**Hand-over note: visit to the state vocational training agency**

The agency is re-equipping its colleges under a framework tender and needs a floor-mounted six-axis industrial robot arm. Trainees will weld, handle parts and tend lathes with it. Call-off is 300 arms a year.

What they need:

- It carries 10 kg and reaches 1,468 mm from the base's turning axis to the wrist centre; the cells are laid out for that.
- The wrist takes load moments of 26 N m about its first two axes and 18 N m about the last.
- The arm turns at least 300° about its base. Base and shoulder move at 130°/s or more.
- It returns to a taught point within ±0.1 mm.
- The wrist, without a tool, passes a lathe door that opens 280 mm.
- Tools fit a flange to ISO 9409-1-50-4-M6.
- The feet stand on a steel floor plate 400 mm square, which the colleges will drill and tap to our pattern for M12 screws. The cable end may overhang.
- College cranes lift 250 kg with slings, so the arm must stay under 220 kg.
- Coolant splash and grinding dust: IP54.
- The control cabinet stands apart, on 220 V AC and at most 4 kVA.
- Air at 6 bar must reach the forearm. Colleges also hang their own tool leads along the outside, up to 2 kg.
- No axis may drop when power fails, and the arm must still know its position after a ten-week summer shutdown.
- Instructors do the repairs. Any motor must come out with the arm still on its floor plate.

The tender scores each line as met or not met, so we need a clear answer on every one.

## Design

**What the stretched arm asks of each joint**

The worst pose is the arm stretched level. The wrist's 26 N m limit puts a 10 kg load 26 / 98 = 0.265 m from the tilt axis. I estimate the links at 24.5 kg (lower arm), 19.5 kg (elbow), 10 kg (forearm) and 5.5 kg (hand).

- Shoulder, J2: 9.81 × (24.5 × 0.30 + 19.5 × 0.69 + 10 × 1.15 + 5.5 × 1.39 + 10 × 1.60) = about 550 N m.
- Elbow, J3: 9.81 × (19.5 × 0.06 + 10 × 0.52 + 5.5 × 0.76 + 10 × 0.975) = about 200 N m.
- J4 and J5: 26 N m plus about 3 N m for the hand itself. J6: 18 N m.

The link lengths follow from the reach. With 130 mm from base axis to shoulder, 628 mm to the elbow, and a forearm 701 mm long and 115 mm offset, the wrist centre reaches 130 + 628 + √(701² + 115²) = 1,468 mm.

**One lower arm, beside the shoulder**

A yoke would hold the elbow from both sides. But the J2 motor sits on the shoulder axis and ends 20 + 177 = 197 mm from the centreline, so the second arm would have to pass outside it. I use one hollow arm on the other side. The 45 kg beyond it hangs 125 mm off its middle and twists it with only 45 × 9.81 × 0.125 = 55 N m.

The waist is 140 × 79 mm with 9 to 10 mm walls, about 8 million mm⁴ after its bevels. At the J2 reducer's 1,960 N m limit the stress is 1,960,000 × 70 / 8,000,000 = 17 MPa, low against the 60 MPa or so that sand-cast A356-T6 bears in fatigue. A balancing spring would relieve J2, but the drive doesn't need it.

**Getting cables through a turning base**

A motor on the J1 axis is simplest, but then the leads must go round the outside. At 340° of travel and 162 mm radius they would need almost a metre of loose cable. So the J1 reducer is hollow, its motor stands 80.25 mm to one side, and a fixed tube of 39 mm bore carries the leads. At least 0.65 m of cable takes 170° each way, or 262° per metre; robot cable for 360° per metre bears that.

J4 is hollow for the same reason, with a 26 mm bore for four wrist leads and the air hose. Between turret and elbow the trunks run in two corrugated conduits and through the lower arm. The opposite side stays free for the colleges' leads, with two ports, tapped pads and tie straps.

**A wrist that passes the door**

A J5 motor directly behind its reducer would end 83 + 95 = 178 mm from the centreline. Even with only 120 mm on the other side that makes 298 mm, too wide for the door. I lay both wrist motors crosswise in the wrist box, 139 mm behind the tilt axis, and drive by toothed belts under shallow covers. The wrist is then 248 mm wide. The two 0.65 kg motors cost the elbow 1.3 × 9.81 × 0.56 = 7 N m.

J5 has its reducer in one cheek and a 50 mm bore ball bearing in the other. J6 is driven through that second side by mitre gears, so tilting J5 also turns J6 slightly; the controller must correct it.

**Motors and reducers**

| Axis | Motor, ratio | Continuous torque | Needed |
|---|---|---|---|
| J1 | 1.5 kW, 120.5:1 | 4.8 × 120.5 × 0.80 = 463 N m | acceleration only |
| J2 | 2 kW, 121:1 | 784 N m, reducer's limit | 550 |
| J3 | 1 kW, 81:1 | 3.2 × 81 × 0.85 = 220 N m | 200 |
| J4 | 400 W, 113:1 | 76 N m, reducer's limit | 29 |
| J5 | 150 W, 100:1 | 0.48 × 100 × 0.70 = 34 N m | 29 |
| J6 | 150 W, 62.5:1 | 0.48 × 62.5 × 0.68 = 20 N m | 18 |

The J3 reducer size, 412 N m, would be overloaded at J2. A 400 W motor at J3 would give only 87 N m.

J1 to J3 use cycloidal reducers, and J4 to J6 lighter strain-wave units. Each has its own output bearing. J1 gives 1,157 N m for a moment; against about 80 kg m² at full stretch, without the rotor, that reaches 148°/s in about 0.2 s. Its motor then turns at 148 / 6 × 120.5 = 2,970 rpm, just under its 3,000.

**Joints that must not slip**

Nine M12 screws on a 100 mm circle hold the lower arm to J2. At about 70 kN each and 0.15 friction they carry 9 × 70 × 0.15 × 0.05 = 4.7 kN m, over twice the reducer's limit. A steel ring spreads their heads' force on the aluminium.

At the outputs of J1 to J5 a pilot centres the link and a diamond pin sets its angle. The pin is relieved toward and away from the centre, so hole scatter can't jam it. The tool flange has only a pin, and must be trued as it is screwed on.

At the floor, 1,960 N m pulls each of two M12 screws with 1,960 / (2 × 0.277) = 3.5 kN.

**Iron below, aluminium above**

At 300 a year, sand casting suits the large hollow shapes without costly dies. Base and gear case are grey iron. The turret is ductile iron, because its stop lug and buffer landings take blows. Links from the lower arm outward are A356, since their weight loads J2 and J3.

Castings need draft, even walls, 3 mm of machining stock and openings that hold the cores; the lower arm's hatch and cable ports are such openings. Both J5 seats are bored in one pass to keep them in line.

The wrist covers are cast too, and the elbow lid is milled; the other covers and the brackets are laser-cut. Shafts, bearing seats and the J4 ring are turned. Gears are hobbed, the pinions case-hardened, the wheels cut from tempered bar so that no quench distorts them. Motors, reducers, bearings, seals, belts, mitre gears and connectors are bought.

**Stops, brakes and memory**

Every motor has a spring-applied brake. J1 to J3 have polyurethane end stops just past their range. In a full-speed J1 runaway the steel stop bar bends and has to be replaced.

Two lithium cells keep the encoders counting. At 0.4 mA, one cell of about 2.4 Ah lasts 6,000 h, or 250 days. Each is to feed through its own diode, so one can be changed while the other holds the count. Cells, holders and diodes aren't in the model yet.

**Build and repair order**

The waist, from J1 reducer to turret, is built as a unit and bolted to the base from below. The harness, bottom cover, J2 drive and lower arm follow, then elbow and forearm. Closing the remaining covers, zeroing with setting pins and running in come last.

Each motor draws out with its pinion, input gear or pulley, and the reducer stays. The brake leaves with the motor, so the arm must be propped first. The conduits arch across the ends of the J2 and J3 motors, so they must be unscrewed and swung aside, still wired.

**Answers for the tender**

- Reach 1,468 mm: met. Wrist moments 26, 26 and 18 N m: met on continuous torque, but J6 has only about a tenth in hand. Payload 10 kg: not shown at J3. With the outside leads at the wrist it needs 200 + 2 × 9.81 × 0.71 = 214 of its 220 N m, on estimated weights. The links must be weighed before release; if they are heavier, J3 needs a stronger motor.
- Base turn: met, 340°. Speed: met, 148°/s at J1 and J2.
- Repeatability ±0.1 mm: to be tested. The J1 gears' 0.06 mm backlash gives 0.06 / 61.5 / 36.75 × 1,468 = 0.04 mm, or ±0.02 mm. The reducers' own lost motion comes on top, and must be added from their makers' data before release. No encoder sits on an output to correct it.
- Door: met, 248 mm. Tool flange: met. Screws, pin and Ø31.5 recess fit, and the front 8 mm are turned down from Ø86 to Ø63, since a tool that centres on the standard's Ø63 rim wouldn't go over the full width.
- Floor plate: met, feet 326 mm square; the rear housing overhangs.
- Mass under 220 kg: met at the specified 181 kg. With about 135 kg for all that stands below the lower arm, my estimates add up to 194.5 kg, still inside, so the first arm must be weighed.
- IP54: to be tested. Turret and elbow box are open, drained rooms; protection rests on sealed motors, plugs, gear chambers, base, lower arm and wrist.
- 220 V: met. 4 kVA: to be tested, since the motors' ratings add up to 5.2 kW and the cabinet must limit them together.
- Air: met, a 6 mm hose to the forearm with unions for 10 bar; hose and air module must be ordered for at least 6 bar. Outside leads: places provided; 2 kg to be tested.
- Holding at power loss: brakes on all six axes, holding to be tested. The motors' data must first show at least, with the outside leads, (550 + 26) / 121 = 4.8 N m at J2's brake, 214 / 81 = 2.6 N m at J3's and 0.3 N m at those of J4 to J6. Ten weeks' memory: met by calculation, 70 days of the pair's 500, once cells, holders and diodes are added, and if the cells are changed every year, since nights and weekends drain them too.
- Motor change on the plate: to be tested. All six draw out with the arm propped, but at J2 and J3 the wired conduits must have enough slack to swing clear.

One more point is open: at full fold, a hand tilted inward can hit the arm, and only the controller prevents it. Either the J3 stop must end the fold sooner, or the agency must agree to rely on the controller.

design.py (build123d, millimetres) builds the pieces and their assembly, and ends with product, the parts list, where each made piece names the folder of its shop programs. Its other words: bodies: what moves as one, the first standing still; joins: how the copies of a body hold; joints: a tree, each at 0 in the pose drawn; couples: gears, screws, belts and cables; cables: drawn only; order: each copy with the way it comes from, and how far; show: about six seconds of the product at work; stands: false if it is held, hung or bolted down; mounted: what a wall, door or bench holds; yearly: how many are made in a year; spec: the ratings, loads, sizes and flows of such a product; drives: what moves each axis; tools: tool points with their payload. Part 1 of 5:

FILE: design.py
"""Six-axis industrial arm: 10 kg payload, 1,468 mm reach, 181 kg."""

import math
from functools import cache
from typing import NamedTuple

from build123d import *


# ---------------------------------------------------------------- axes
SHOULDER_OUT, SHOULDER_UP = 130, 475
ARM_LENGTH = 628
ELBOW_UP, FOREARM_LENGTH = 115, 701
HAND_LENGTH = 140
LEAN, DIP, ROLL, TILT = 16, 23, 4, 56

ORIGIN = Location()
ARM = Pos(SHOULDER_OUT, 0, SHOULDER_UP) * Rot(0, -90 - LEAN, 0)
ELBOW = Pos((ARM * Pos(ARM_LENGTH, 0, 0)).position) * Rot(0, DIP, 0)
WRIST = ELBOW * Pos(FOREARM_LENGTH, 0, ELBOW_UP) * Rot(-ROLL, 0, 0)
HAND = WRIST * Rot(0, TILT, 0)
SHOULDER, J3_CENTRE, J4_CENTRE = (SHOULDER_OUT, SHOULDER_UP), (ARM_LENGTH, 0), (0, ELBOW_UP)

# ---------------------------------------------------------------- shop standards
PITCH = {3: 0.5, 4: 0.7, 5: 0.8, 6: 1, 8: 1.25, 10: 1.5, 12: 1.75}
CLEAR = {3: 3.4, 4: 4.5, 5: 5.5, 6: 6.6, 8: 9, 10: 11, 12: 13.5}
TAP_DRILL = {3: 2.5, 4: 3.3, 5: 4.2, 6: 5, 8: 6.8, 10: 8.5, 12: 10.2}
HEAD = {3: 5.5, 4: 7, 5: 8.5, 6: 10, 8: 13, 10: 16, 12: 18}  # ISO 4762
SOCKET = {3: 2.5, 4: 3, 5: 4, 6: 5, 8: 6, 10: 8, 12: 10}
STOCK, DRAFT = 3, 1.5  # machining stock and draft of the sand castings
LEAD_IN = 0.5
PLAY, TIGHT = 0.04, 0.02  # a pilot is so much under its bore, a pressed seat so much over
CORD, GROOVE_WIDE, GROOVE_DEEP = 2, 2.8, 1.6  # static O-rings, squeezed 20%
GASKET, GASKET_SET = 1, 0.85  # flat NBR gaskets, squeezed 15%
ZERO_PIN, WRIST_ZERO_PIN = 6, 4
LOW, HIGH = (Align.CENTER, Align.CENTER, Align.MIN), (Align.CENTER, Align.CENTER, Align.MAX)


def polar(r, angle, centre=(0, 0)):
    return centre[0] + r * math.cos(math.radians(angle)), centre[1] + r * math.sin(math.radians(angle))


def ring(pcd, count, start=0, centre=(0, 0)):
    return [polar(pcd / 2, start + 360 * k / count, centre) for k in range(count)]


def corners(w, h, centre=(0, 0)):
    return [(centre[0] + a * w / 2, centre[1] + b * h / 2) for a, b in ((-1, -1), (1, -1), (1, 1), (-1, 1))]


def paired(points):
    """The points and their mirror images across the first axis."""
    return [*points, *((u, -v) for u, v in reversed(points) if v)]


# ---------------------------------------------------------------- machined features
class Side(NamedTuple):
    """A face that is machined: the XY plane of frame, with the air on its +Z (out = 1) or -Z (out = -1) side."""
    frame: Location
    out: int

    def at(self, point=(0, 0), lift=0):
        return self.frame * Pos(*point, self.out * lift) * Rot(0 if self.out > 0 else 180, 0, 0)

    def lifted(self, lift):
        return Side(self.frame * Pos(0, 0, self.out * lift), self.out)


def side(way, level, centre=(0, 0)):
    """The face at x, y or z = level that looks along way; its points are (y, z), (x, z) or (x, y)."""
    plane, sign = {"X": (Plane.YZ, 1), "Y": (Plane.XZ, -1), "Z": (Plane.XY, 1)}[way[1]]
    return Side(plane.location * Pos(*centre, sign * level), sign if way[0] == "+" else -sign)


def top(frame, z):
    return Side(frame * Pos(0, 0, z), 1)


def bottom(frame, z):
    return Side(frame * Pos(0, 0, z), -1)


def radial(frame, r, angle, z):
    """The face that looks away from the Z of frame, at that radius, angle and height."""
    return Side(frame * Rot(0, 0, angle) * Pos(r, 0, z) * Rot(0, 90, 0), 1)


class Holes(NamedTuple):
    side: Side
    points: list
    d: float
    depth: float
    kind: str = "drill"  # or "tap", "ream", "jig ream" (to its floor)
    through: bool = False
    sink: tuple = ()  # counterbore: diameter, depth

    def places(self, lift=0):
        return [self.side.at(p, lift) for p in self.points]

    @property
    def drilled(self):
        """How deep the drill goes before a tap or reamer."""
        return self.depth + (0 if self.through else {"tap": 2 * PITCH.get(self.d, 0), "ream": 1}.get(self.kind, 0))

    def cut(self):
        with Locations(*self.places(0.01)):
            Cylinder(self.d / 2, self.depth + 0.02, align=HIGH, mode=Mode.SUBTRACT)
            if self.drilled > self.depth:
                Cylinder((TAP_DRILL[self.d] if self.kind == "tap" else self.d - 0.2) / 2, self.drilled, align=HIGH, mode=Mode.SUBTRACT)
            if self.sink:
                Cylinder(self.sink[0] / 2, self.sink[1] + 0.01, align=HIGH, mode=Mode.SUBTRACT)

    def threads(self):
        return [{"male": False, "d": self.d, "pitch": PITCH[self.d], "from": list(a.position), "to": list(b.position)}
                for a, b in zip(self.places(), self.places(-self.depth))]


def tapped(face, points, m, depth, through=False):
    return Holes(face, points, m, depth, "tap", through)


def passing(face, points, m, depth, sunk=0):
    """Clearance holes, counterbored so deep for a cap head."""
    return Holes(face, points, CLEAR[m], depth, "drill", True, (math.ceil(HEAD[m] + 0.4), sunk) if sunk else ())


def reamed(face, points, d, depth, through=False):
    return Holes(face, points, d, depth, "ream", through)


def zero_hole(face, depth, at=(0, 0), d=ZERO_PIN, through=False):
    """One of a pair on the two links of an axis: at its zero a setting pin slides through the one into the other"""
    return reamed(face, [at], d, depth, through)


def jig_reamed(holes):
    return holes._replace(kind="jig ream")


class Bore(NamedTuple):
    """Round steps (diameter, depth) into a face; a step of no depth is a spot face. rise: metal that stood above the face."""
    side: Side
    steps: list
    fit: float = 0  # the diameter that locates something; it gets a lead-in
    rise: float = 2 * STOCK

    def cut(self):
        points, above = [(0, self.rise)], -self.rise
        for d, depth in self.steps:
            mouth = [(d / 2 + LEAD_IN, -above), (d / 2, -above - LEAD_IN)] if d == self.fit and above >= 0 else [(d / 2, -above)]
            points += [*mouth, (d / 2, -depth)]
            above = depth
        turn([*points, (0, -above)], self.side.at(), Mode.SUBTRACT)


class Spigot(NamedTuple):
    """A face, out to the diameter reach, with a pilot left standing on it."""
    side: Side
    d: float
    height: float
    reach: float

    def cut(self):
        r, h, far = self.d / 2, self.height, self.reach / 2
        turn([(0, h), (r - LEAD_IN, h), (r, h - LEAD_IN), (r, 0), (far, 0), (far, h + 2 * STOCK), (0, h + 2 * STOCK)], self.side.at(), Mode.SUBTRACT)


class Shoulder(NamedTuple):
    """A ring face from the diameter d out to reach; what stands inside it is a pilot."""
    side: Side
    d: float
    reach: float
    rise: float = 2 * STOCK

    def cut(self):
        turn(tube(self.d, self.reach, 0, self.rise), self.side.at(), Mode.SUBTRACT)


class Flat(NamedTuple):
    """A face milled within a rounded rectangle (u, v, width, height, radius)."""
    side: Side
    outline: tuple
    rise: float = 2 * STOCK

    def cut(self):
        extrude(self.side.frame * slab(*self.outline).face(), amount=self.rise, dir=Plane(self.side.at()).z_dir, mode=Mode.SUBTRACT)


class Groove(NamedTuple):
    """The groove in a face for an O-ring of that bore."""
    side: Side
    bore: float

    def cut(self):
        turn(tube(self.bore, self.bore + 2 * GROOVE_WIDE, -GROOVE_DEEP, 0), self.side.at(), Mode.SUBTRACT)


def machine(*features):
    for feature in features:
        feature.cut()


def sealed_pilot(d, depth):
    """Steps of a pilot bore with an O-ring's recess at its mouth."""
    return [(d + 2 * GROOVE_WIDE, GROOVE_DEEP), (d, depth)]


# ---------------------------------------------------------------- sketches and bodies
def slab(u, v, w, h, r):
    with BuildSketch() as sketch, Locations((u, v)):
        RectangleRounded(w, h, r)
    return sketch.sketch


def disc(r, centre=(0, 0)):
    with BuildSketch() as sketch, Locations(centre):
        Circle(r)
    return sketch.sketch


def outline(points):
    """A polygon of (u, v) or (u, v, corner radius)."""
    flat = [p[:2] for p in points]
    clockwise = sum(a[0] * b[1] - b[0] * a[1] for a, b in zip(flat, flat[1:] + flat[:1])) < 0
    with BuildSketch() as sketch:
        Polygon(*(flat[::-1] if clockwise else flat), align=None)
        for u, v, *r in points:
            if r and r[0]:
                fillet(sketch.vertices().sort_by_distance((u, v, 0))[0], r[0])
    return sketch.sketch


def lobes(circles, blend, inset=0):
    """Circles (u, radius) in a row, blended where they meet."""
    (u0, r0), *rest = circles
    with BuildSketch() as sketch:
        with BuildLine():
            for way in (-1, 1):
                start = (u0 - r0 + inset, 0)
                for (a, ra), (b, rb) in zip(circles, rest):
                    u = (a + b) / 2 + ((ra + blend) ** 2 - (rb + blend) ** 2) / (2 * (b - a))
                    centre = Vector(u, way * math.sqrt((ra + blend) ** 2 - (u - a) ** 2))
                    on, off = (Vector(c, 0) + (centre - Vector(c, 0)).normalized() * (r - inset) for c, r in ((a, ra), (b, rb)))
                    RadiusArc(start, on, way * (ra - inset))
                    RadiusArc(on, off, -way * (blend + inset))
                    start = off
                RadiusArc(start, (b + rb - inset, 0), way * (rb - inset))
        make_face()
    return sketch.sketch


def pull(sketch, axis, start, end, draft=0, mode=Mode.ADD):
    """Extrudes a sketch of (y, z), (x, z) or (x, y) along X, Y or Z, narrowing by the draft."""
    begin = side(("+" if end > start else "-") + axis, start)
    face = begin.frame * sketch.face()
    way = Plane(begin.at()).z_dir
    extrude(face if face.normal_at().dot(way) > 0 else -face, amount=abs(end - start), taper=draft, mode=mode)


def turn(profile, at=ORIGIN, mode=Mode.ADD):
    """Revolves a closed profile of (radius, z) or (radius, z, corner radius) about the Z of at."""
    plane = Plane(at)
    revolve(at * (Plane.XZ.location * outline(profile).face()), Axis(plane.origin, plane.z_dir), mode=mode)


def boss(face, r, height, mode=Mode.ADD):
    """A drafted round that stands on a face, or (cut) a pocket that sinks in along it."""
    with Locations(face.at()):
        Cone(r, r - height * math.tan(math.radians(DRAFT)), height, align=LOW, mode=mode)


def drafted_end(x, way):
    """Trims a casting's end to x at the parting (y = 0), with draft to both sides."""
    back = x - way * 100 * math.tan(math.radians(1.2))
    pull(outline([(x, 0), (back, 100), (x + way * 20, 100), (x + way * 20, -100), (back, -100)]), "Z", -250, 250, mode=Mode.SUBTRACT)


def broken(profile, size=LEAD_IN):
    """A turned profile with every square outside corner chamfered."""
    count, points = len(profile), []
    area = sum(a[0] * b[1] - b[0] * a[1] for a, b in zip(profile, profile[1:] + profile[:1]))
    for k, p in enumerate(profile):
        back, on = Vector(profile[k - 1]) - Vector(p), Vector(profile[(k + 1) % count]) - Vector(p)
        square = abs(back.normalized().dot(on.normalized())) < 1e-6 and on.cross(back).Z * area > 0
        if square and p[0] > 0 and min(back.length, on.length) > 1.6:
            points += [(p[0] + size * w.normalized().X, p[1] + size * w.normalized().Y) for w in (back, on)]
        else:
            points.append(p)
    return points


def tube(inner, outer, z0, z1):
    return [(inner / 2, z0), (outer / 2, z0), (outer / 2, z1), (inner / 2, z1)]


def edges_at(builder, axis, level):
    return builder.edges().filter_by(lambda e: all(abs(tuple(e @ t)["XYZ".index(axis)] - level) < 1e-3 for t in (0, 0.3, 0.6)))


def gasket(outer, inner, points, m=3):
    with BuildPart() as part:
        pull(outer, "Z", 0, GASKET)
        pull(inner, "Z", 0, GASKET, mode=Mode.SUBTRACT)
        machine(passing(top(ORIGIN, GASKET), points, m, GASKET))
    return part.part


KEYS = {8: (3, 1.8, 1.4), 10: (3, 1.8, 1.4), 14: (5, 3, 2.3), 19: (6, 3.5, 2.8), 22: (6, 3.5, 2.8)}  # DIN 6885: width, depth in the shaft, in the hub


def keyway(bore, z0, z1):
    width, _, deep = KEYS[bore]
    with Locations((0, 0, z0)):
        Box(bore / 2 + deep, width, z1 - z0, align=(Align.MIN, Align.CENTER, Align.MIN), mode=Mode.SUBTRACT)


def key_on(shaft, z, length, slack=0, mode=Mode.ADD):
    """A round-ended key on the +X side of a shaft along Z, or its seat."""
    width, deep, _ = KEYS[shaft]
    with BuildSketch(Plane.YZ.offset(shaft / 2 - deep)) as sketch, Locations((0, z)):
        SlotOverall(length - slack, width - slack, rotation=90)
    extrude(sketch.sketch, amount=width, mode=mode)


def involute(module, teeth, backlash, radius):
    """Half the angle of a 20 degree tooth at that radius, in degrees."""
    pressure = math.radians(20)
    rolled = math.acos(min(module * teeth / 2 * math.cos(pressure) / radius, 1))
    return math.degrees((math.pi / 2 - backlash / module) / teeth + math.tan(pressure) - pressure - math.tan(rolled) + rolled)


class Spur(NamedTuple):
    module: float
    teeth: int
    z0: float
    z1: float
    backlash: float

    @property
    def tip(self):
        return self.module * (self.teeth / 2 + 1)

    def cut(self):
        root = self.tip - 2.25 * self.module
        start = max(root, self.module * self.teeth / 2 * math.cos(math.radians(20)))
        flank = [(r, involute(self.module, self.teeth, self.backlash, r)) for r in (start, (start + self.tip) / 2, self.tip + 0.1)]
        step = 360 / self.teeth
        with BuildSketch() as gap:
            with BuildLine():
                one, other = ([polar(r, a if way else step - a) for r, a in flank] for way in (1, 0))
                floor = [polar(root, flank[0][1]), polar(root, step - flank[0][1])] if start > root else []
                ThreePointArc(*one)
                ThreePointArc(*other)
                Polyline(one[0], *floor, other[0])
                Polyline(one[-1], polar(self.tip + 1, step / 2), other[-1])
            make_face()
        gaps = [Pos(0, 0, self.z0) * Rot(0, 0, k * step) * gap.face() for k in range(self.teeth)]
        extrude(gaps, amount=self.z1 - self.z0, dir=(0, 0, 1), mode=Mode.SUBTRACT)


# ================================================================ bought units
class Plug(NamedTuple):
    """A keyed angle plug on its socket at z = 0; the cable leaves along +Y."""
    thread: int
    pitch: float
    socket: float
    body: float
    high: float
    rating: str
    grams: int

    @property
    def mouth(self):
        return 0, self.body, self.high - self.body / 2


PLUGS = {"Large power plug": Plug(23, 1, 8, 28, 38, "5 pins + PE, 630 V 30 A", 110), "Power plug": Plug(17, 1, 8, 22, 30, "6 pins + PE, 250 V 20 A", 50),
         "Encoder plug": Plug(12, 1, 8, 16, 24, "8 pins, 30 V 2 A", 25), "Wrist power plug": Plug(9, 0.5, 4, 12, 15, "5 pins + PE, 250 V 5 A", 10),
         "Wrist encoder plug": Plug(9, 0.5, 4, 12, 15, "8 pins, 30 V 1 A", 10)}


class Servo(NamedTuple):
    """An AC servo with shaft seal, brake and absolute encoder: flange face at z = 0, shaft along +Z, sockets toward +X."""
    name: str
    square: float
    pilot: float
    pcd: float
    screw: int
    shaft: int
    reach: float
    end_screw: int
    flange: float
    stator: float
    brake: float
    encoder: float
    grams: int
    plugs: tuple = ("Power plug", "Encoder plug")

    @property
    def bolts(self):
        return ring(self.pcd, 4, 45)

    @property
    def end_tap(self):
        return tapped(top(ORIGIN, self.reach), [(0, 0)], self.end_screw, 3.2 * self.end_screw)

    @property
    def sockets(self):
        """Power and brake, then encoder."""
        return [side("+X", self.square / 2, (0, -self.stator - self.brake / 2)), side("+X", self.square / 2 - 2, (0, -self.stator - self.brake - self.encoder / 2))]


SERVO_1 = Servo("AC servo motor 220 V 1.5 kW 4.8 N m, to 3000 rpm, 24 V brake, 23-bit absolute encoder, thermal protector", 100, 95, 115, 8, 19, 38, 6, 10, 90, 32, 26,
                5600, ("Large power plug", "Encoder plug"))
SERVO_2 = Servo("AC servo motor 220 V 2 kW 9.5 N m, to 3000 rpm, 24 V brake, 23-bit absolute encoder, thermal protector", 130, 110, 145, 8, 22, 55, 6, 12, 108, 38, 31,
                8400, SERVO_1.plugs)
SERVO_3 = Servo("AC servo motor 220 V 1 kW 3.2 N m, to 6000 rpm, 24 V brake, 23-bit absolute encoder, thermal protector", 80, 70, 90, 6, 19, 35, 6, 8, 82, 33, 26, 3500)
SERVO_4 = Servo("AC servo motor 220 V 400 W 1.27 N m, to 6000 rpm, 24 V brake, 23-bit absolute encoder, thermal protector", 60, 50, 70, 5, 14, 30, 5, 7, 62, 30, 22, 1400)
SERVO_5 = Servo("AC servo motor 220 V 150 W 0.48 N m, to 6500 rpm, 24 V brake, 23-bit absolute encoder, thermal protector", 40, 30, 46, 3, 8, 16, 3, 5, 52, 25, 18, 650,
                ("Wrist power plug", "Wrist encoder plug"))
PILOT_HIGH, COLLAR = 3, 4  # a motor's pilot and its shaft's shoulder stand so far out of the flange
PILOT_DEEP = PILOT_HIGH + 0.2  # its bore; the O-rings of J1 to J3 lie under the pilot's end, so that all its length centres the motor


def servo_section(s):
    with BuildSketch() as sketch:
        Rectangle(s.square, s.square)
        across = s.pcd - HEAD[s.screw] - 2
        Rectangle(across, across, rotation=45, mode=Mode.INTERSECT)
    return sketch.sketch


def servo_socket(s, k):
    plug = PLUGS[s.plugs[k]]
    with Locations(s.sockets[k].at(lift=-2)):
        Cylinder(plug.thread / 2, plug.socket + 2, align=LOW)


def rotor_profile(s, gap):
    core, neck = s.square / 4 + gap, s.shaft / 2 + 1.5 + gap / 4
    end = -s.stator - s.brake - 4 - gap
    return [(0, end), (neck, end), (neck, 6 - s.stator - gap), (core, 6 - s.stator - gap), (core, gap - s.flange - 4), (neck, gap - s.flange - 4), (neck, COLLAR),
            (0, COLLAR)]


@cache
def make_motor_stator(s):
    with BuildPart() as part:
        Box(s.square, s.square, s.flange, align=HIGH)
        Cylinder(s.pcd / 2 + HEAD[s.screw] / 2 + 1, s.flange, align=HIGH, mode=Mode.INTERSECT)
        pull(servo_section(s), "Z", -s.flange, -s.stator)
        turn(broken(tube(0, s.pilot - PLAY, -2, PILOT_HIGH), 0.3))
        turn(rotor_profile(s, 0.1), mode=Mode.SUBTRACT)
        machine(passing(top(ORIGIN, 0), s.bolts, s.screw, s.flange))
    return part.part


@cache
def make_motor_brake(s):
    with BuildPart() as part:
        pull(servo_section(s), "Z", -s.stator, -s.stator - s.brake)
        servo_socket(s, 0)
        turn(rotor_profile(s, 0.1), mode=Mode.SUBTRACT)
    return part.part


@cache
def make_motor_encoder(s):
    with BuildPart() as part:
        r, z = min(s.square / 2 - 4, 30), -s.stator - s.brake
        turn([(0, z), (r, z), (r, z - s.encoder, 3), (0, z - s.encoder)])
        with Locations((0, 0, z)):
            Box(s.square / 2 - 2, min(20, r), s.encoder - 1, align=(Align.MIN, Align.CENTER, Align.MAX))
        servo_socket(s, 1)
        turn(rotor_profile(s, 0.1), mode=Mode.SUBTRACT)
    return part.part


@cache
def make_motor_rotor(s):
    with BuildPart() as part:
        turn(rotor_profile(s, 0))
        turn(broken(tube(0, s.shaft - TIGHT, 0, s.reach)))
        key_on(s.shaft, (s.reach + COLLAR) / 2, s.reach - COLLAR - 3, TIGHT)
        machine(s.end_tap)
    return part.part


@cache
def make_motor_plug(plug):
    with BuildPart() as part:
        turn([(0, 0), (plug.body / 2, 0), (plug.body / 2, plug.high, plug.socket / 2), (0, plug.high)])
        pull(disc(plug.body / 2 - 2.5, (0, plug.mouth[2])), "Y", 0, plug.body)
        Cylinder(plug.thread / 2, plug.socket + 0.5, align=LOW, mode=Mode.SUBTRACT)
    return part.part


class Reducer(NamedTuple):
    """A reducer with its own output bearing and seals: output face at z = 0, input toward +Z."""
    name: str
    ratio: float
    output: float  # the output flange's diameter
    case: list  # steps of the case: diameter, from, to; the second is its flange
    length: float
    bolts: tuple  # through the case's flange: pitch circle, count, thread, first angle, depth of counterbores
    taps: list  # in the output: points, thread, depth
    dowel: tuple  # in the output: point, diameter
    hub: list  # profile of the input part
    hollow: float
    grams: tuple
    torque: tuple  # rated, and allowed while it starts and stops
    o_ring: float = 0  # in the output face: round the grease, inside the dowel and the screws

    @property
    def flange(self):
        return self.case[1]

    @property
    def bolt_ring(self):
        return ring(self.bolts[0], self.bolts[1], self.bolts[3])

    @property
    def output_taps(self):
        return [tapped(bottom(ORIGIN, 0), *row) for row in self.taps]


def input_gear(shaft, shaft_end, shoulder):
    """The reducer's input gear: keyed to the motor's shaft and drawn on by a long screw, it goes in and comes out with the motor."""
    sleeve, nose = shaft / 2 + 7, shaft_end - INPUT_NOSE
    return [(3.3, nose), (12, nose), (12, shaft_end - 8), (sleeve, shaft_end - 8), (sleeve, shoulder), (shaft / 2, shoulder), (shaft / 2, shaft_end - 1),
            (3.3, shaft_end - 1)]


def input_sleeve(bore, d, flange, z0, z1):
    return [(bore / 2, z0), (d / 2, z0), (d / 2, z0 + 8), (d / 2 + 3, z0 + 8), (d / 2 + 3, z0 + 14), (d / 2, z0 + 14), (d / 2, z1 - 6), (flange / 2 - PLAY / 2, z1 - 6),
            (flange / 2 - PLAY / 2, z1), (bore / 2, z1)]


def wave_generator(d, z0, z1):
    return [(WRIST_SHAFT / 2, z0), (d / 2, z0), (d / 2, z0 + 7), (d / 2 - 5, z0 + 7), (d / 2 - 5, z1), (WRIST_SHAFT / 2, z1)]


INPUT_NOSE, WRIST_SHAFT, DOWEL_DEEP = 34, 10, 8
J2_OUTPUT_Y, J2_MOTOR_Y, J3_OUTPUT_Y, J3_MOTOR_Y = -83, 20, -69, 24
J2_STACK, J3_STACK = J2_MOTOR_Y - J2_OUTPUT_Y, J3_MOTOR_Y - J3_OUTPUT_Y
J1_SLEEVE, J1_SLEEVE_TOP, J4_SLEEVE, J4_SLEEVE_TOP = 96, 80, 66, 65
J3_LARGE = [polar(50, a + b) for a in (0, 120, 240) for b in (-11, 11)]
J3_SMALL = [polar(63, a + b) for a in (0, 120, 240) for b in (-31, -20, 0, 20, 31)]
FLUTES = 8, 22.5  # count, first angle

GEAR_1 = Reducer("hollow cycloidal reducer size 100C, 36.75:1, 980 N m", 36.75, 150, [(199, 5, 36), (250, 36, 52), (199, 52, 73)], 73, (233, 14, 10, 0, 0),
                 [(ring(124, 8, 22.5), 12, 20)], ((62, 0), 8), input_sleeve(48, 62, J1_SLEEVE, 40, J1_SLEEVE_TOP), 48, (12300, 5400, 600), (980, 2450), 90)
GEAR_2 = Reducer("cycloidal reducer size 80E, 121:1, 784 N m", 121, 140, [(190, 5, 23), (222, 23, 41), (160, 41, 75)], 84, (204, 16, 8, 11.25, 0),
                 [(ring(100, 9), 12, 20)], ((-30, 0), 8), input_gear(SERVO_2.shaft, J2_STACK - SERVO_2.reach, J2_STACK - COLLAR), 24.1, (7500, 5200, 390), (784, 1960),
                 36)
GEAR_3 = Reducer("cycloidal reducer size 40E, 81:1, 412 N m", 81, 145, [(160, 5, 25), (190, 25, 43), (145, 43, 66)], 72, (175, 16, 8, 0, 0),
                 [(J3_LARGE, 10, 19), (J3_SMALL, 6, 14)], ((-45, 0), 8), input_gear(SERVO_3.shaft, J3_STACK - SERVO_3.reach, J3_STACK - COLLAR), 24.1, (4200, 4800, 270),
                 (412, 1029), 36)
GEAR_4 = Reducer("hollow strain wave reducer size 32, 50:1, 76 N m, crossed roller bearing", 50, 114, [(120, 12.5, 13), (142, 13, 23), (122, 23, 55)], 55,
                 (132, 8, 5, 22.5, 0),
                 [(ring(100, *FLUTES), 6, 16)], ((50, 0), 6), input_sleeve(36, 46, J4_SLEEVE, 10, J4_SLEEVE_TOP), 36, (1350, 1400, 370), (76, 216))
GEAR_5 = Reducer("strain wave reducer size 20, 80:1, 44 N m, crossed roller bearing", 80, 54, [(72, 3, 28), (93, 28, 38), (56, 38, 41)], 41, (82, 8, 5, 22.5, 0),
                 [(ring(32, 8, 22.5), 6, 13)], ((-22.5, 0), 4), wave_generator(34, 27, 39), 0, (570, 350, 60), (44, 96))
GEAR_6 = Reducer("strain wave reducer size 17, 50:1, 21 N m, crossed roller bearing", 50, 48, [(63, 11, 25), (79, 25, 37)], 37, (71, 6, 4, 0, 4.5),
                 [(ring(22, 6), 4, 9)], ((0, 19), 4), wave_generator(30, 24, 36), 0, (380, 260, 42), (21, 44))
SLEEVE_TAPS = {1: tapped(top(ORIGIN, J1_SLEEVE_TOP), ring(84, 6), 5, 6, True), 4: tapped(top(ORIGIN, J4_SLEEVE_TOP), ring(55, 6), 4, 6, True)}


def output_profile(g, gap):
    r, core = (g.output - PLAY) / 2 + gap, g.output * 0.37 + gap
    neck = 22 if g.output > 100 else 14
    return [(0, 0), (r, 0), (r, neck + gap), (core, neck + gap), (core, neck + 4 - gap), (core + 3, neck + 4 - gap), (core + 3, neck + 8 + gap), (core, neck + 8 + gap),
            (core, g.length), (0, g.length)]


def make_reducer_case(g):
    with BuildPart() as part:
        turn(broken([(0, g.case[0][1]), *((d / 2 - PLAY / 2, z) for d, z0, z1 in g.case for z in (z0, z1)), (0, g.case[-1][2])]))
        turn(output_profile(g, 0.05), mode=Mode.SUBTRACT)
        machine(passing(bottom(ORIGIN, g.flange[1]), g.bolt_ring, g.bolts[2], g.flange[2] - g.flange[1], g.bolts[4]))
    return part.part


def make_reducer_output(g):
    with BuildPart() as part:
        turn(output_profile(g, 0))
        chamfer(edges_at(part, "Z", 0), LEAD_IN)
        room = offset(outline(g.hub), 0.05, kind=Kind.INTERSECTION, mode=Mode.PRIVATE)
        revolve(Plane.XZ.location * room.face(), Axis.Z, mode=Mode.SUBTRACT)
        if g.hollow:
            turn(tube(0, g.hollow, 0, g.length), mode=Mode.SUBTRACT)
        else:
            r, z = g.hub[1]  # the flexspline's cup, open toward the input
            turn([(0, z - 5), (r + 0.05, z - 5), (r + 0.05, g.length - 3), (r + 1.5, g.length), (0, g.length)], mode=Mode.SUBTRACT)
        if g in (GEAR_2, GEAR_3):
            turn(tube(0, 2 * g.hub[3][0] + 1, g.hub[3][1] - 0.5, g.length), mode=Mode.SUBTRACT)
        machine(*g.output_taps, reamed(bottom(ORIGIN, 0), [g.dowel[0]], g.dowel[1] + TIGHT, DOWEL_DEEP + 1))
        if g.o_ring:
            machine(Groove(bottom(ORIGIN, 0), g.o_ring))
    return part.part


def make_reducer_input(g):
    with BuildPart() as part:
        turn(broken(g.hub, 0.3))
        if g in (GEAR_1, GEAR_4):
            machine(SLEEVE_TAPS[1 if g is GEAR_1 else 4])
        else:
            (r, z0), z1 = (g.hub[-2] if g.hollow else g.hub[0]), max(z for _, z in g.hub)
            keyway(round(2 * r), z0, z1)
    return part.part


# Deep-groove ball bearings: bore, outside, width
BEARING_6900, BEARING_6811, BEARING_6910 = (10, 22, 6), (55, 72, 9), (50, 72, 12)
CLIP = 1.1  # groove of the DIN 472 circlip behind each pair of 6900 bearings


@cache
def make_bearing_ring(size, outer):
    bore, outside, width = size
    part_at = bore + 0.32 * (outside - bore)
    race = [(part_at / 2, 0), (part_at / 2, width / 3), (part_at / 2 + 0.8, width / 3), (part_at / 2 + 0.8, 2 * width / 3), (part_at / 2, 2 * width / 3),
            (part_at / 2, width)]
    with BuildPart() as part:
        if outer:
            turn([(r + 0.03, z + 0.03 * (k in (3, 4)) - 0.03 * (k in (1, 2))) for k, (r, z) in enumerate(race)] + [(outside / 2, width), (outside / 2, 0)])
        else:
            turn(race + [(bore / 2, width), (bore / 2, 0)])
        chamfer(part.edges().filter_by(GeomType.CIRCLE).filter_by(lambda e: abs(2 * e.radius - (outside if outer else bore)) < 0.01), 0.3)
    return part.part


@cache
def make_circlip(inner, outer, thick):
    with BuildPart() as part:
        turn(tube(inner, outer, 0, thick))
        Box(outer, 4, 3 * thick, align=(Align.MIN, Align.CENTER, Align.CENTER), mode=Mode.SUBTRACT)
    return part.part


@cache
def make_lip_seal(shaft, outside, width):
    """Its back is at z = 0; its open side, toward +Z, faces the grease."""
    r, far = shaft / 2, (outside + 0.2) / 2  # the rubber case is so much over its bore
    lip = min(width / 5, 1)
    with BuildPart() as part:
        turn([(r + lip, 0), (far, 0), (far, width), (far - 1.2 * lip, width), (far - 1.2 * lip, 1.5 * lip), (r + 2 * lip, 1.5 * lip), (r + 2 * lip, width - lip),
              (r + 0.6 * lip, width - lip), (r - 0.2 * lip, width - 2 * lip), (r + lip, width - 3.5 * lip)])
    return part.part


@cache
def make_o_ring(bore):
    with BuildPart() as part:
        Torus((bore + CORD) / 2, CORD / 2)
    return part.part


@cache
def make_screw(standard, m, length):
    tip = min(0.12 * m, 0.6)
    shank = [(0, -length), (m / 2 - tip, -length), (m / 2, tip - length), (m / 2, 0)]
    high = {"ISO4762": m, "ISO7380": 0.55 * m, "ISO4017": 0.66 * m, "ISO4026": 0, "ROD": 0}[standard]
    with BuildPart() as part:
        if standard == "ISO4762":
            turn([*shank, (HEAD[m] / 2, 0), (HEAD[m] / 2, 0.9 * m), (HEAD[m] / 2 - 0.1 * m, m), (0, m)])
        elif standard == "ISO7380":
            turn([*shank, (0.95 * m, 0), (0.95 * m, 0.08 * m), (0.72 * m, 0.38 * m), (0.39 * m, high), (0, high)])
        else:
            turn([*shank, (0, 0)])
        if standard == "ISO4017":
            with BuildSketch():
                RegularPolygon(HEAD[m] / 2, 6, major_radius=False)
            extrude(amount=high)
        elif standard == "ISO4026":
            with BuildSketch():
                RegularPolygon(m / 4, 6, major_radius=False)
            extrude(amount=-0.4 * length, mode=Mode.SUBTRACT)
        elif high:
            with BuildSketch(Plane.XY.offset(high)):
                RegularPolygon(SOCKET[m] / 2 * (1 if standard == "ISO4762" else 0.8), 6, major_radius=False)
            extrude(amount=-0.55 * high, mode=Mode.SUBTRACT)
    return part.part


@cache
def make_nut(m, high):
    with BuildPart() as part:
        with BuildSketch():
            RegularPolygon(HEAD[m] / 2, 6, major_radius=False)
            Circle(m / 2, mode=Mode.SUBTRACT)
        extrude(amount=high)
    return part.part


@cache
def make_washer(bore, outside, thick):
    with BuildPart() as part:
        turn(tube(bore, outside, 0, thick))
    return part.part


PIN_SHANKS, PIN_LANDS = {4: 3, 6: 4, 8: 6}, {4: 1, 6: 1, 8: 1.6}  # diamond pins, by the size of the head
PIN_RELIEF, PIN_TIGHT = 30, 0.015  # their flanks' angle to the line through both lands; the shank is so much over, which grey iron bears


@cache
def make_diamond_pin(d):
    """The round shank (p6) is pressed in up to the shoulder at z = 0; the head (g6) bears only on two lands, toward +Y and -Y."""
    shank, head, land = (PIN_SHANKS[d] + PIN_TIGHT) / 2, (d - TIGHT / 2) / 2, PIN_LANDS[d] / 2
    slope = math.tan(math.radians(PIN_RELIEF))
    tip = math.sqrt(head ** 2 - land ** 2) + land / slope
    with BuildPart() as part:
        turn([(0, 0), (head, 0), (head, DOWEL_DEEP - 1), (head - 0.5, DOWEL_DEEP), (0, DOWEL_DEEP)])
        pull(outline([(0, tip), (-tip * slope, 0), (0, -tip), (tip * slope, 0)]), "Z", 0, DOWEL_DEEP, mode=Mode.INTERSECT)
        turn([(0, 0), (shank, 0), (shank, 1.5 - DOWEL_DEEP), (shank - 0.5, 1 - DOWEL_DEEP), (0, 1 - DOWEL_DEEP)])
    return part.part


BUFFER, LARGE_BUFFER = (18, 12, 6, 9), (25, 15, 8, 10)  # diameter, height, thread and length of the stud


@cache
def make_buffer(d, high, m, stud):
    with BuildPart() as part:
        turn([(0, -stud), (m / 2, -stud), (m / 2, 0), (d / 2, 0), (d / 2 - 1, high, 3), (0, high)])
    return part.part


KEY_LONG = 8


@cache
def make_key():
    with BuildPart() as part:
        key_on(WRIST_SHAFT, 0, KEY_LONG)
    return part.part


SEAL_THICK, SEAL_SQUEEZE = 10, 0.8


@cache
def make_cable_seal(bore, ways):
    """Grips the cables (diameter, place) in a tube, and closes it round them."""
    with BuildPart() as part:
        with BuildSketch():
            Circle(bore / 2 + SEAL_SQUEEZE)
            for d, place in ways:
                with Locations(place):
                    Circle(d / 2, mode=Mode.SUBTRACT)
        extrude(amount=SEAL_THICK)
    return part.part


CONDUIT, CONDUIT_BORE = 28.5, 23  # corrugated PA12, NW 23
GLAND, GLAND_FLANGE, GLAND_SCREWS = (38, 34), (0, 0, 44, 66, 12), [(0, -26), (0, 26)]
GLAND_THICK, GLAND_HOLE, GLAND_COLLAR = 5, 30, 6  # the collar lines the hole that the cables pass


@cache
def make_conduit_gland():
    """Holds the conduit's end and lets it swivel; the split insert that grips the cables in it is left undrawn"""
    d, high = GLAND
    with BuildPart() as part:
        pull(slab(*GLAND_FLANGE), "Z", 0, GLAND_THICK)
        turn([(0, -GLAND_COLLAR), (GLAND_HOLE / 2 - 0.5, -GLAND_COLLAR), (GLAND_HOLE / 2 - 0.5, 0), (d / 2, 0), (d / 2, high, 2), (0, high)])
        machine(Bore(top(ORIGIN, high), [(CONDUIT + 0.5, high - 2 * GLAND_THICK), (CONDUIT_BORE + 1, high + GLAND_COLLAR)]),
                passing(top(ORIGIN, GLAND_THICK), GLAND_SCREWS, 4, GLAND_THICK))
    return part.part


# ================================================================ base
BASE_HALF, FOOT_HIGH, STUD_SEAT = 163, 19, 17
DRUM_R, DRUM_TOP, BASE_WALL = 151, 124, 11
HOUSING_BACK, HOUSING_HALF, HOUSING_TOP = -302, 150, 163
HOUSING = paired([(HOUSING_BACK, HOUSING_HALF), (-236, HOUSING_HALF), (-178, 94), (-90, 112)])
HOUSING_ROOM = paired([(HOUSING_BACK + 17, HOUSING_HALF - 9), (-240, HOUSING_HALF - 9), (-181, 84), (-90, 102)])
FOOT = [(40, 124), (103, BASE_HALF), (138, BASE_HALF), (BASE_HALF, 138), (BASE_HALF, 97), (125, 50)]
QUARTERS = [(a, b) for a in (1, -1) for b in (1, -1)]
STUD, ANCHOR, FLOOR_PIN = (117, 142), (143, 114), (143, 137)
J1_OUTPUT_Z, DECK_UNDER, WELL_R, WELL_FLOOR = 92, 70, 131, 88
J1_GEAR = Pos(0, 0, J1_OUTPUT_Z)
J1_TUBE_SEAT = 46
STOP_AT, STOP_SEAT, STOP_FOOT = -224, 156, (50, 28, 9)  # the stop bar's foot stands in a pocket
STOP_PAD, STOP_BOSS, STOP_BOSS_UNDER = (62, 52, 8), (-206, 0, 112, 52, 10), 126  # the roof is thickened round the pocket
BLOCK_AT, BLOCK = (-213, -47), (44, 48, 19)
PANEL_X, PANEL_Z, PANEL = -296, 83, (230, 138, 4)
PANEL_SCREWS = [(y, z) for y in (-106, 0, 106) for z in (-61, 61)]
DRAIN_Z = 102
SUMP, SUMP_OUTLET, DRAIN_RISER = (84, 5), 36, 113  # J1's old grease leaves under the reducer, and a hose leads it to the drain plug
J1_ZERO_AT, J1_ZERO_SUNK = (-169, 0), 20
LEDGE, LEDGE_HIGH, REBATE, SOLE_PLATE = 16, 18, 6, 2  # the bottom cover lies in a rebate of the sole
SOLE_SCREWS = paired([*(polar(DRUM_R - BASE_WALL - LEDGE / 2, a) for a in range(0, 121, 30)), (-130, 86), (-192, 84), (-243, 130), (-277, 100), (-277, 33)])

BASE_SOLE = Flat(side("-Z", 0), (-70, 0, 520, 380, 40))
DECK_SPOT = Bore(side("-Z", DECK_UNDER), [(176, 0)])
DECK_BOLTS = passing(bottom(J1_GEAR, DECK_UNDER - J1_OUTPUT_Z), GEAR_1.taps[0][0], 12, J1_OUTPUT_Z - DECK_UNDER)
DECK_SEAT = Bore(side("+Z", J1_OUTPUT_Z + 3), [(190, 0), (GEAR_1.output, 3), SUMP, (J1_TUBE_SEAT, J1_OUTPUT_Z + 3 - DECK_UNDER + 1)], GEAR_1.output)
DECK_TOOLING = tapped(side("+Z", WELL_FLOOR), ring(216, 6, 30), 8, WELL_FLOOR - DECK_UNDER, True)  # hold the casting on the mill, and are then plugged
SOLE_TAPS = tapped(side("-Z", REBATE), SOLE_SCREWS, 4, 7)
DECK_DOWEL = reamed(top(J1_GEAR, 0), [GEAR_1.dowel[0]], PIN_SHANKS[8], DOWEL_DEEP)
STUD_SPOTS = [Bore(side("+Z", STUD_SEAT, (a * STUD[0], b * STUD[1])), [(28, 0)]) for a, b in QUARTERS]
STUD_TAPS = tapped(side("+Z", STUD_SEAT), [(a * STUD[0], b * STUD[1]) for a, b in QUARTERS], 8, STUD_SEAT, True)
ANCHOR_HOLES = Holes(side("+Z", FOOT_HIGH), [(a * ANCHOR[0], b * ANCHOR[1]) for a, b in QUARTERS], CLEAR[12], FOOT_HIGH, through=True, sink=(25, 1))  # washer ISO 7089 M12
FLOOR_PIN_HOLES = reamed(side("+Z", FOOT_HIGH), [(a * FLOOR_PIN[0], b * FLOOR_PIN[1]) for a, b in QUARTERS], 12, FOOT_HIGH, True)  # dowel ISO 8735 12 m6
STOP_FACE = Flat(side("+Z", HOUSING_TOP + 1), (STOP_AT, 0, STOP_PAD[0] + 12, STOP_PAD[1] + 12, 11))
STOP_POCKET = Flat(side("+Z", STOP_SEAT), (STOP_AT, 0, *STOP_FOOT), HOUSING_TOP + 2 - STOP_SEAT)
STOP_TAPS = tapped(side("+Z", STOP_SEAT, (STOP_AT, 0)), [(-12, 0), (12, 0)], 12, 22)
J1_ZERO_SEAT = zero_hole(side("+Z", HOUSING_TOP), J1_ZERO_SUNK + 8, J1_ZERO_AT)._replace(sink=(12, J1_ZERO_SUNK))
BLOCK_FACE = Flat(side("+Z", HOUSING_TOP + 1), (*BLOCK_AT, BLOCK[0] + 12, BLOCK[1] + 12, 9))
BLOCK_SCREWS = [(0, -13), (0, 13)]
BLOCK_BOLTS = passing(side("+Z", HOUSING_TOP + 1, BLOCK_AT), BLOCK_SCREWS, 6, 10)
PANEL_SEAT = Flat(side("-X", PANEL_X, (0, PANEL_Z)), (0, 0, PANEL[0] + 4, PANEL[1] + 4, 11), 3 * STOCK)
PANEL_WINDOW = Flat(side("-X", PANEL_X + 17, (0, PANEL_Z)), (0, 0, 196, 108, 9), 18)
PANEL_TAPS = tapped(PANEL_SEAT.side, PANEL_SCREWS, 5, 17, True)
DRAIN_TAP = tapped(radial(ORIGIN, DRUM_R - 2, 0, DRAIN_Z), [(0, 0)], 8, 14)
SUMP_TAP = tapped(DECK_SPOT.side, [(SUMP_OUTLET, 0)], 8, J1_OUTPUT_Z + 3 - SUMP[1] - DECK_UNDER, True)
RISER_SPOT = Bore(side("-Z", DECK_UNDER + 3, (DRAIN_RISER, 0)), [(20, 0)], rise=2)
RISER_TAP = tapped(RISER_SPOT.side, [(0, 0)], 8, 12)
DRAIN_BORES = [Holes(RISER_TAP.side, [(0, 0)], TAP_DRILL[8], DRAIN_Z - DECK_UNDER + 0.5), Holes(DRAIN_TAP.side, [(0, 0)], 6, DRUM_R - 2 - DRAIN_RISER)]
WELL_WEEP = Holes(radial(ORIGIN, DRUM_R - 1, 90, WELL_FLOOR + 3.5), [(0, 0)], 6, 26, through=True)
BASE_EARTH_TAP = tapped(DECK_SPOT.side, [(-75, 0)], 5, 10)


def with_radii(points, radii):
    return [(*p, r) for p, r in zip(points, radii + radii[::-1])]


def sole_outline(inset=0):
    with BuildSketch() as sketch:
        add(outline(with_radii(HOUSING_ROOM, [24, 24, 20, 0])))
        Circle(DRUM_R - BASE_WALL)
        fillet(sketch.vertices().filter_by(lambda v: -110 < v.X < -80), 20)
        if inset:
            offset(amount=-inset)
    return sketch.sketch


@cache
def base_room():
    with BuildPart() as part:
        pull(outline(with_radii(HOUSING_ROOM, [10, 20, 20, 0])), "Z", -STOCK - 1, HOUSING_TOP - 9, DRAFT)
        turn([(0, DECK_UNDER + 2), (DRUM_R - 6, DECK_UNDER + 2, 4), (DRUM_R + 6, DRUM_TOP - 14), (186, HOUSING_TOP - 6), (0, HOUSING_TOP - 6)], mode=Mode.SUBTRACT)
        turn([(0, -STOCK - 1), (DRUM_R - BASE_WALL, -STOCK - 1), (DRUM_R - BASE_WALL - 2, DECK_UNDER + 2, 8), (0, DECK_UNDER + 2)])
        boss(side("-Z", DECK_UNDER + 3), 82, 3 + STOCK, Mode.SUBTRACT)
        pull(slab(*STOP_BOSS), "Z", HOUSING_TOP, STOP_BOSS_UNDER, DRAFT, Mode.SUBTRACT)
        with BuildPart(mode=Mode.SUBTRACT):
            pull(slab(*BASE_SOLE.outline), "Z", -2 * STOCK, LEDGE_HIGH)
            pull(sole_outline(LEDGE), "Z", -2 * STOCK, LEDGE_HIGH, mode=Mode.SUBTRACT)
    return part.part


@cache
def base_skin():
    with BuildPart() as part:
        pull(outline(with_radii(HOUSING, [14, 25, 18, 0])), "Z", -STOCK, HOUSING_TOP, DRAFT)
        turn([(0, -STOCK), (DRUM_R, -STOCK), (DRUM_R - 3.5, HOUSING_TOP), (0, HOUSING_TOP)])
        fillet(part.edges().filter_by(lambda e: -120 < (e @ 0.5).X < -80 and abs((e @ 0.5).Z - HOUSING_TOP / 2) < 10), 30)
        fillet(edges_at(part, "Z", HOUSING_TOP), 6)
        turn([(0, DRUM_TOP), (DRUM_R + 1, DRUM_TOP, 10), (174, HOUSING_TOP - 2, 14), (192, HOUSING_TOP + 1), (192, HOUSING_TOP + 5), (0, HOUSING_TOP + 5)],
             mode=Mode.SUBTRACT)
        with BuildPart():
            for a, b in QUARTERS:
                pull(outline([(a * x, b * y) for x, y in FOOT]), "Z", -STOCK, FOOT_HIGH + 10, 2 * DRAFT)
            turn([(DRUM_R - 1.5, FOOT_HIGH, 9), (240, FOOT_HIGH), (240, 40), (DRUM_R - 1.5, 40)], mode=Mode.SUBTRACT)
        pull(slab(STOP_AT, 0, *STOP_PAD), "Z", HOUSING_TOP - 6, HOUSING_TOP + 1 + STOCK, DRAFT)
        pull(slab(*BLOCK_AT, BLOCK[0] + 2, BLOCK[1] + 2, 4), "Z", HOUSING_TOP - 6, HOUSING_TOP + 1 + STOCK, DRAFT)
        turn([(0, DRUM_TOP + 1), (WELL_R + 1, DRUM_TOP + 1), (WELL_R, WELL_FLOOR, 5), (86, WELL_FLOOR), (85, J1_OUTPUT_Z + 3 + STOCK), (72, J1_OUTPUT_Z + 3 + STOCK),
              (71, J1_OUTPUT_Z + STOCK), (0, J1_OUTPUT_Z + STOCK)], mode=Mode.SUBTRACT)
        pull(slab(DRAIN_RISER + 7, 0, 30, 22, 5), "Z", WELL_FLOOR - 1, DRAIN_Z + 9, DRAFT)
    return part.part


@cache
def make_base():
    with BuildPart() as part:
        add(base_skin())
        add(base_room(), mode=Mode.SUBTRACT)
        pull(sole_outline(), "Z", -STOCK, REBATE, mode=Mode.SUBTRACT)
        machine(BASE_SOLE, SOLE_TAPS, DECK_SPOT, DECK_SEAT, DECK_BOLTS, DECK_TOOLING, DECK_DOWEL, *STUD_SPOTS, STUD_TAPS, ANCHOR_HOLES, FLOOR_PIN_HOLES, STOP_FACE,
                STOP_POCKET, STOP_TAPS, J1_ZERO_SEAT, BLOCK_FACE, BLOCK_BOLTS, PANEL_SEAT, PANEL_WINDOW, PANEL_TAPS, DRAIN_TAP, SUMP_TAP, RISER_SPOT, RISER_TAP,
                *DRAIN_BORES, WELL_WEEP, BASE_EARTH_TAP)
    return part.part


def make_bottom_cover():
    with BuildPart() as part:
        pull(sole_outline(0.5), "Z", 0, SOLE_PLATE)
        machine(passing(top(ORIGIN, SOLE_PLATE), SOLE_SCREWS, 4, SOLE_PLATE))
    return part.part


def make_bottom_gasket():
    return gasket(sole_outline(0.5), sole_outline(LEDGE), SOLE_SCREWS, 4)


STOP_BAR_AT = Pos(STOP_AT, 0, STOP_SEAT)
STOP_HIGH, STOP_NOSE, STOP_TAPER = 39, (50, 8.5, 12), 10  # the nose: its reach, half its tip, its depth; its flanks lie flat on the turret's lug
STOP_BAR_HOLES = passing(top(ORIGIN, STOP_HIGH), STOP_TAPS.points, 12, STOP_HIGH, 7.5)
CUSHION = 20, STOP_NOSE[2], 5
CUSHION_PLACES = [STOP_BAR_AT * Pos(STOP_NOSE[0], way * STOP_NOSE[1], STOP_HIGH - STOP_NOSE[2] / 2) * Rot(0, 0, -way * STOP_TAPER) * Pos(-CUSHION[0] / 2 - 2, 0, 0)
                  * Rot(-way * 90, 0, 0) for way in (1, -1)]


def stop_foot():
    return slab(0, 0, STOP_FOOT[0] - PLAY, STOP_FOOT[1] - PLAY, STOP_FOOT[2])


def stop_outline():
    (reach, tip, _), half = STOP_NOSE, STOP_FOOT[1] / 2 + 0.5
    flank = [(-STOP_FOOT[0] / 2 - 0.5, half), (reach - (half - tip) / math.tan(math.radians(STOP_TAPER)), half), (reach, tip)]
    return outline(with_radii(paired(flank), [STOP_FOOT[2], 0, 2]))


def make_stop_bar():
    """The turret's lug meets its cushions just past 170 degrees either way. In a runaway the nose bends, and the pocket takes the shear."""
    with BuildPart() as part:
        pull(stop_foot(), "Z", 0, STOP_HIGH - STOP_NOSE[2])
        pull(stop_outline(), "Z", STOP_HIGH - STOP_NOSE[2], STOP_HIGH)
        machine(STOP_BAR_HOLES)
    return part.part


def make_stop_cushion():
    with BuildPart() as part:
        Box(*CUSHION, align=LOW)
        fillet(edges_at(part, "Z", CUSHION[2]), 1)
    return part.part


GAUGE_BLOCK_AT = Pos(*BLOCK_AT, HOUSING_TOP + 1)
GAUGE_BLOCK_TAPS = tapped(side("-Z", 0), BLOCK_SCREWS, 6, 12)


def make_gauge_block():
    """The seat of a dial gauge's stand; screwed on from inside the housing."""
    with BuildPart() as part:
        pull(slab(0, 0, *BLOCK[:2], 3), "Z", 0, BLOCK[2])
        machine(GAUGE_BLOCK_TAPS)
    return part.part


# The connector panel and what it carries
PANEL_AT = Plane((PANEL_X - GASKET_SET, 0, PANEL_Z), x_dir=(0, -1, 0), z_dir=(-1, 0, 0)).location
INLETS, INLET_PITCHES = [(-66, 0), (-14, 0)], [(32, 103), (32, 83)]  # bulkhead housings: size 16B with pins for power, 10B with sockets for the encoders
INLET_WIDE, INLET_HIGH, INLET_DEEP = 43, 24, 16
EARTH_AT, AIR_AT = (36, -36), (72, -36)
BOARD, BOARD_CORNER, BOARD_AT, BOARD_PITCH, SPACER = (74, 60, 1.6), 2, (57, 14), (66, 52), 8
PANEL_HOLES = passing(top(ORIGIN, PANEL[2]), PANEL_SCREWS, 5, PANEL[2])
INLET_TAPS = tapped(top(ORIGIN, PANEL[2]), [p for at, pitch in zip(INLETS, INLET_PITCHES) for p in corners(*pitch, at)], 4, PANEL[2], True)
SPACER_TAPS = tapped(top(ORIGIN, PANEL[2]), corners(*BOARD_PITCH, BOARD_AT), 3, PANEL[2], True)
EARTH_TAP = tapped(top(ORIGIN, PANEL[2]), [EARTH_AT], 6, PANEL[2], True)
AIR_TAP = tapped(top(ORIGIN, PANEL[2]), [AIR_AT], 8, PANEL[2], True)
BOARD_PLACE = PANEL_AT * Pos(*BOARD_AT, -SPACER) * Rot(0, 180, 0)
UNION_THREAD, UNION_LONG = 9, 16


def inlet_flange(k):
    return slab(0, 0, INLET_WIDE, INLET_PITCHES[k][1] + 10, 4)

def inlet_cut(k, inset=0):
    return slab(0, 0, INLET_WIDE - 8 - 2 * inset, INLET_PITCHES[k][1] - 17 - 2 * inset, 2)


def make_connector_panel():
    with BuildPart() as part:
        with BuildSketch():
            RectangleRounded(*PANEL[:2], 10)
            for k, at in enumerate(INLETS):
                add(Pos(*at) * inlet_cut(k), mode=Mode.SUBTRACT)
        extrude(amount=PANEL[2])
        machine(PANEL_HOLES, INLET_TAPS, SPACER_TAPS, EARTH_TAP, AIR_TAP)
    return part.part


def make_panel_gasket():
    return gasket(slab(0, 0, *PANEL[:2], 10), slab(*PANEL_WINDOW.outline), PANEL_SCREWS, 5)


def make_inlet(k):
    with BuildPart() as part:
        pull(inlet_flange(k), "Z", 0, 4)
        pull(slab(0, 0, INLET_WIDE, INLET_PITCHES[k][1] - 10, 5), "Z", 4, INLET_HIGH)
        pull(inlet_cut(k, 0.5), "Z", 0, -INLET_DEEP)
        pull(inlet_cut(k), "Z", INLET_HIGH, 8, mode=Mode.SUBTRACT)
        if k:
            pull(inlet_cut(k, 2), "Z", 8, INLET_HIGH - 2)
        with Locations((0, 0, 8)), GridLocations(4.6, 6, 6, 7 if k else 12):
            Cylinder(0.8, INLET_HIGH - 10, align=LOW, mode=Mode.SUBTRACT if k else Mode.ADD)
        machine(passing(top(ORIGIN, 4), corners(*INLET_PITCHES[k]), 4, 4))
    return part.part


def make_inlet_gasket(k):
    return gasket(inlet_flange(k), inlet_cut(k), corners(*INLET_PITCHES[k]), 4)


GREASE_UNION = 7, 14  # thread, body


@cache
def make_grease_union():
    thread, high = GREASE_UNION
    with BuildPart() as part:
        turn([(2.5, -thread), (4, -thread), (4, 0), (7, 0), (7, high, 1.5), (4, high), (4, 3), (2.5, 3)])
    return part.part


@cache
def make_air_union():
    with BuildPart() as part:
        turn([(1.5, -UNION_LONG), (3, -UNION_LONG), (3, -UNION_THREAD), (4, -UNION_THREAD), (4, 0), (6.5, 0), (6.5, 7, 1.5), (3, 7), (3, 2), (1.5, 2)])
    return part.part


@cache
def make_spacer():
    with BuildPart() as part:
        with BuildSketch():
            RegularPolygon(2.75, 6, major_radius=False)
        extrude(amount=SPACER)
        Cylinder(1.5, PANEL[2], align=HIGH)
        machine(SPACER_TAP)
    return part.part


SPACER_TAP = tapped(top(ORIGIN, SPACER), [(0, 0)], 3, 6)
BOARD_SOCKET = (0, -21, BOARD[2] + 7)
BOARD_HOLES = Holes(top(ORIGIN, BOARD[2]), corners(*BOARD_PITCH), 3.2, BOARD[2], through=True)
CELL_ROWS = 18, 0
HOLDER_PEGS = Holes(BOARD_HOLES.side, [(-23.25 * way, y + 6 * way) for y in CELL_ROWS for way in (1, -1)], 2.65, BOARD[2], through=True)  # Keystone 2460, AA


def make_battery_board():
    """Two lithium cells keep the six encoders counting while the cabinet is off."""
    with BuildPart() as part:
        pull(slab(0, 0, *BOARD[:2], BOARD_CORNER), "Z", 0, BOARD[2])
        machine(BOARD_HOLES, HOLDER_PEGS)
    return part.part


# ================================================================ J1
RING_R, RING_LOW, RING_HIGH, TURRET_LOW = 155, 144, 169, 194
RING_BOLTS = ring(292, 14, 90 + 180 / 14)
J1_PILOT, CASE_PILOT, TURRET_PILOT = GEAR_1.case[2][0], (220, 3.5), 276
J1_MOTOR_Z, CHAMBER_TOP, CASE_WEB = 212, 192, 181
J1_WHEEL_TEETH, J1_PINION_TEETH = Spur(1.5, 82, 0, 18, 0.03), Spur(1.5, 25, 16, 35, 0.03)
J1_MOTOR_OUT = J1_WHEEL_TEETH.module * (J1_WHEEL_TEETH.teeth + J1_PINION_TEETH.teeth) / 2
J1_MOTOR = Plane((0, J1_MOTOR_OUT, J1_MOTOR_Z), x_dir=(0, 1, 0), z_dir=(0, 0, -1)).location
J1_WHEEL_Z = J1_OUTPUT_Z + J1_SLEEVE_TOP - 2
J1_SEAL, J1_TUBE_BORE, J1_TUBE_TOP = (45, 58, 7), 39, J1_MOTOR_Z + 8
J1_DOWEL = (0, -147)
# Up the J1 tube: power and encoder lead of J2, the same of J1, power trunk, encoder trunk, air hose, the lower arm's earth lead
WAIST_WAYS = ((9, polar(13.5, 118)), (6, polar(13.5, 162)), (9, polar(13.5, 204)), (6, polar(13.5, 246)), (13, (0, 0)), (9, polar(13.5, 40)), (6, polar(13.5, -70)),
              (4, polar(13.5, -25)))

RING_SEAT_TOP = Bore(side("+Z", RING_HIGH), [(CASE_PILOT[0] + 2, 0), (CASE_PILOT[0], CASE_PILOT[1] + 0.5)], CASE_PILOT[0], 1)
RING_GROOVE = Groove(RING_SEAT_TOP.side, CASE_PILOT[0] + 6)
RING_SEAT_UNDER = Bore(side("-Z", RING_LOW), sealed_pilot(J1_PILOT, RING_HIGH - RING_LOW + 0.5), J1_PILOT, 1)
RING_HOLES = passing(side("+Z", RING_HIGH), RING_BOLTS, 8, RING_HIGH - RING_LOW)
RING_TAPS = tapped(bottom(J1_GEAR, GEAR_1.flange[2]), GEAR_1.bolt_ring, 10, 17)


def make_j1_ring():
    with BuildPart() as part:
        pull(disc(RING_R), "Z", RING_LOW, RING_HIGH)
        machine(RING_SEAT_TOP, RING_GROOVE, RING_SEAT_UNDER, RING_HOLES, RING_TAPS)
    return part.part


CASE_PLAY = 0.25  # the case's pilots only guide it; the wheel's bearing centres it, which sets the gears' centre distance
CASE_UNDER = Spigot(side("-Z", RING_HIGH), CASE_PILOT[0] - CASE_PLAY, CASE_PILOT[1], 2 * RING_R + 10)
CASE_RIM = Shoulder(side("+Z", TURRET_LOW), TURRET_PILOT - CASE_PLAY, 2 * RING_R + 10)
FLOAT = 0.5  # the reducer locates the wheel, so the outer ring of its bearing floats
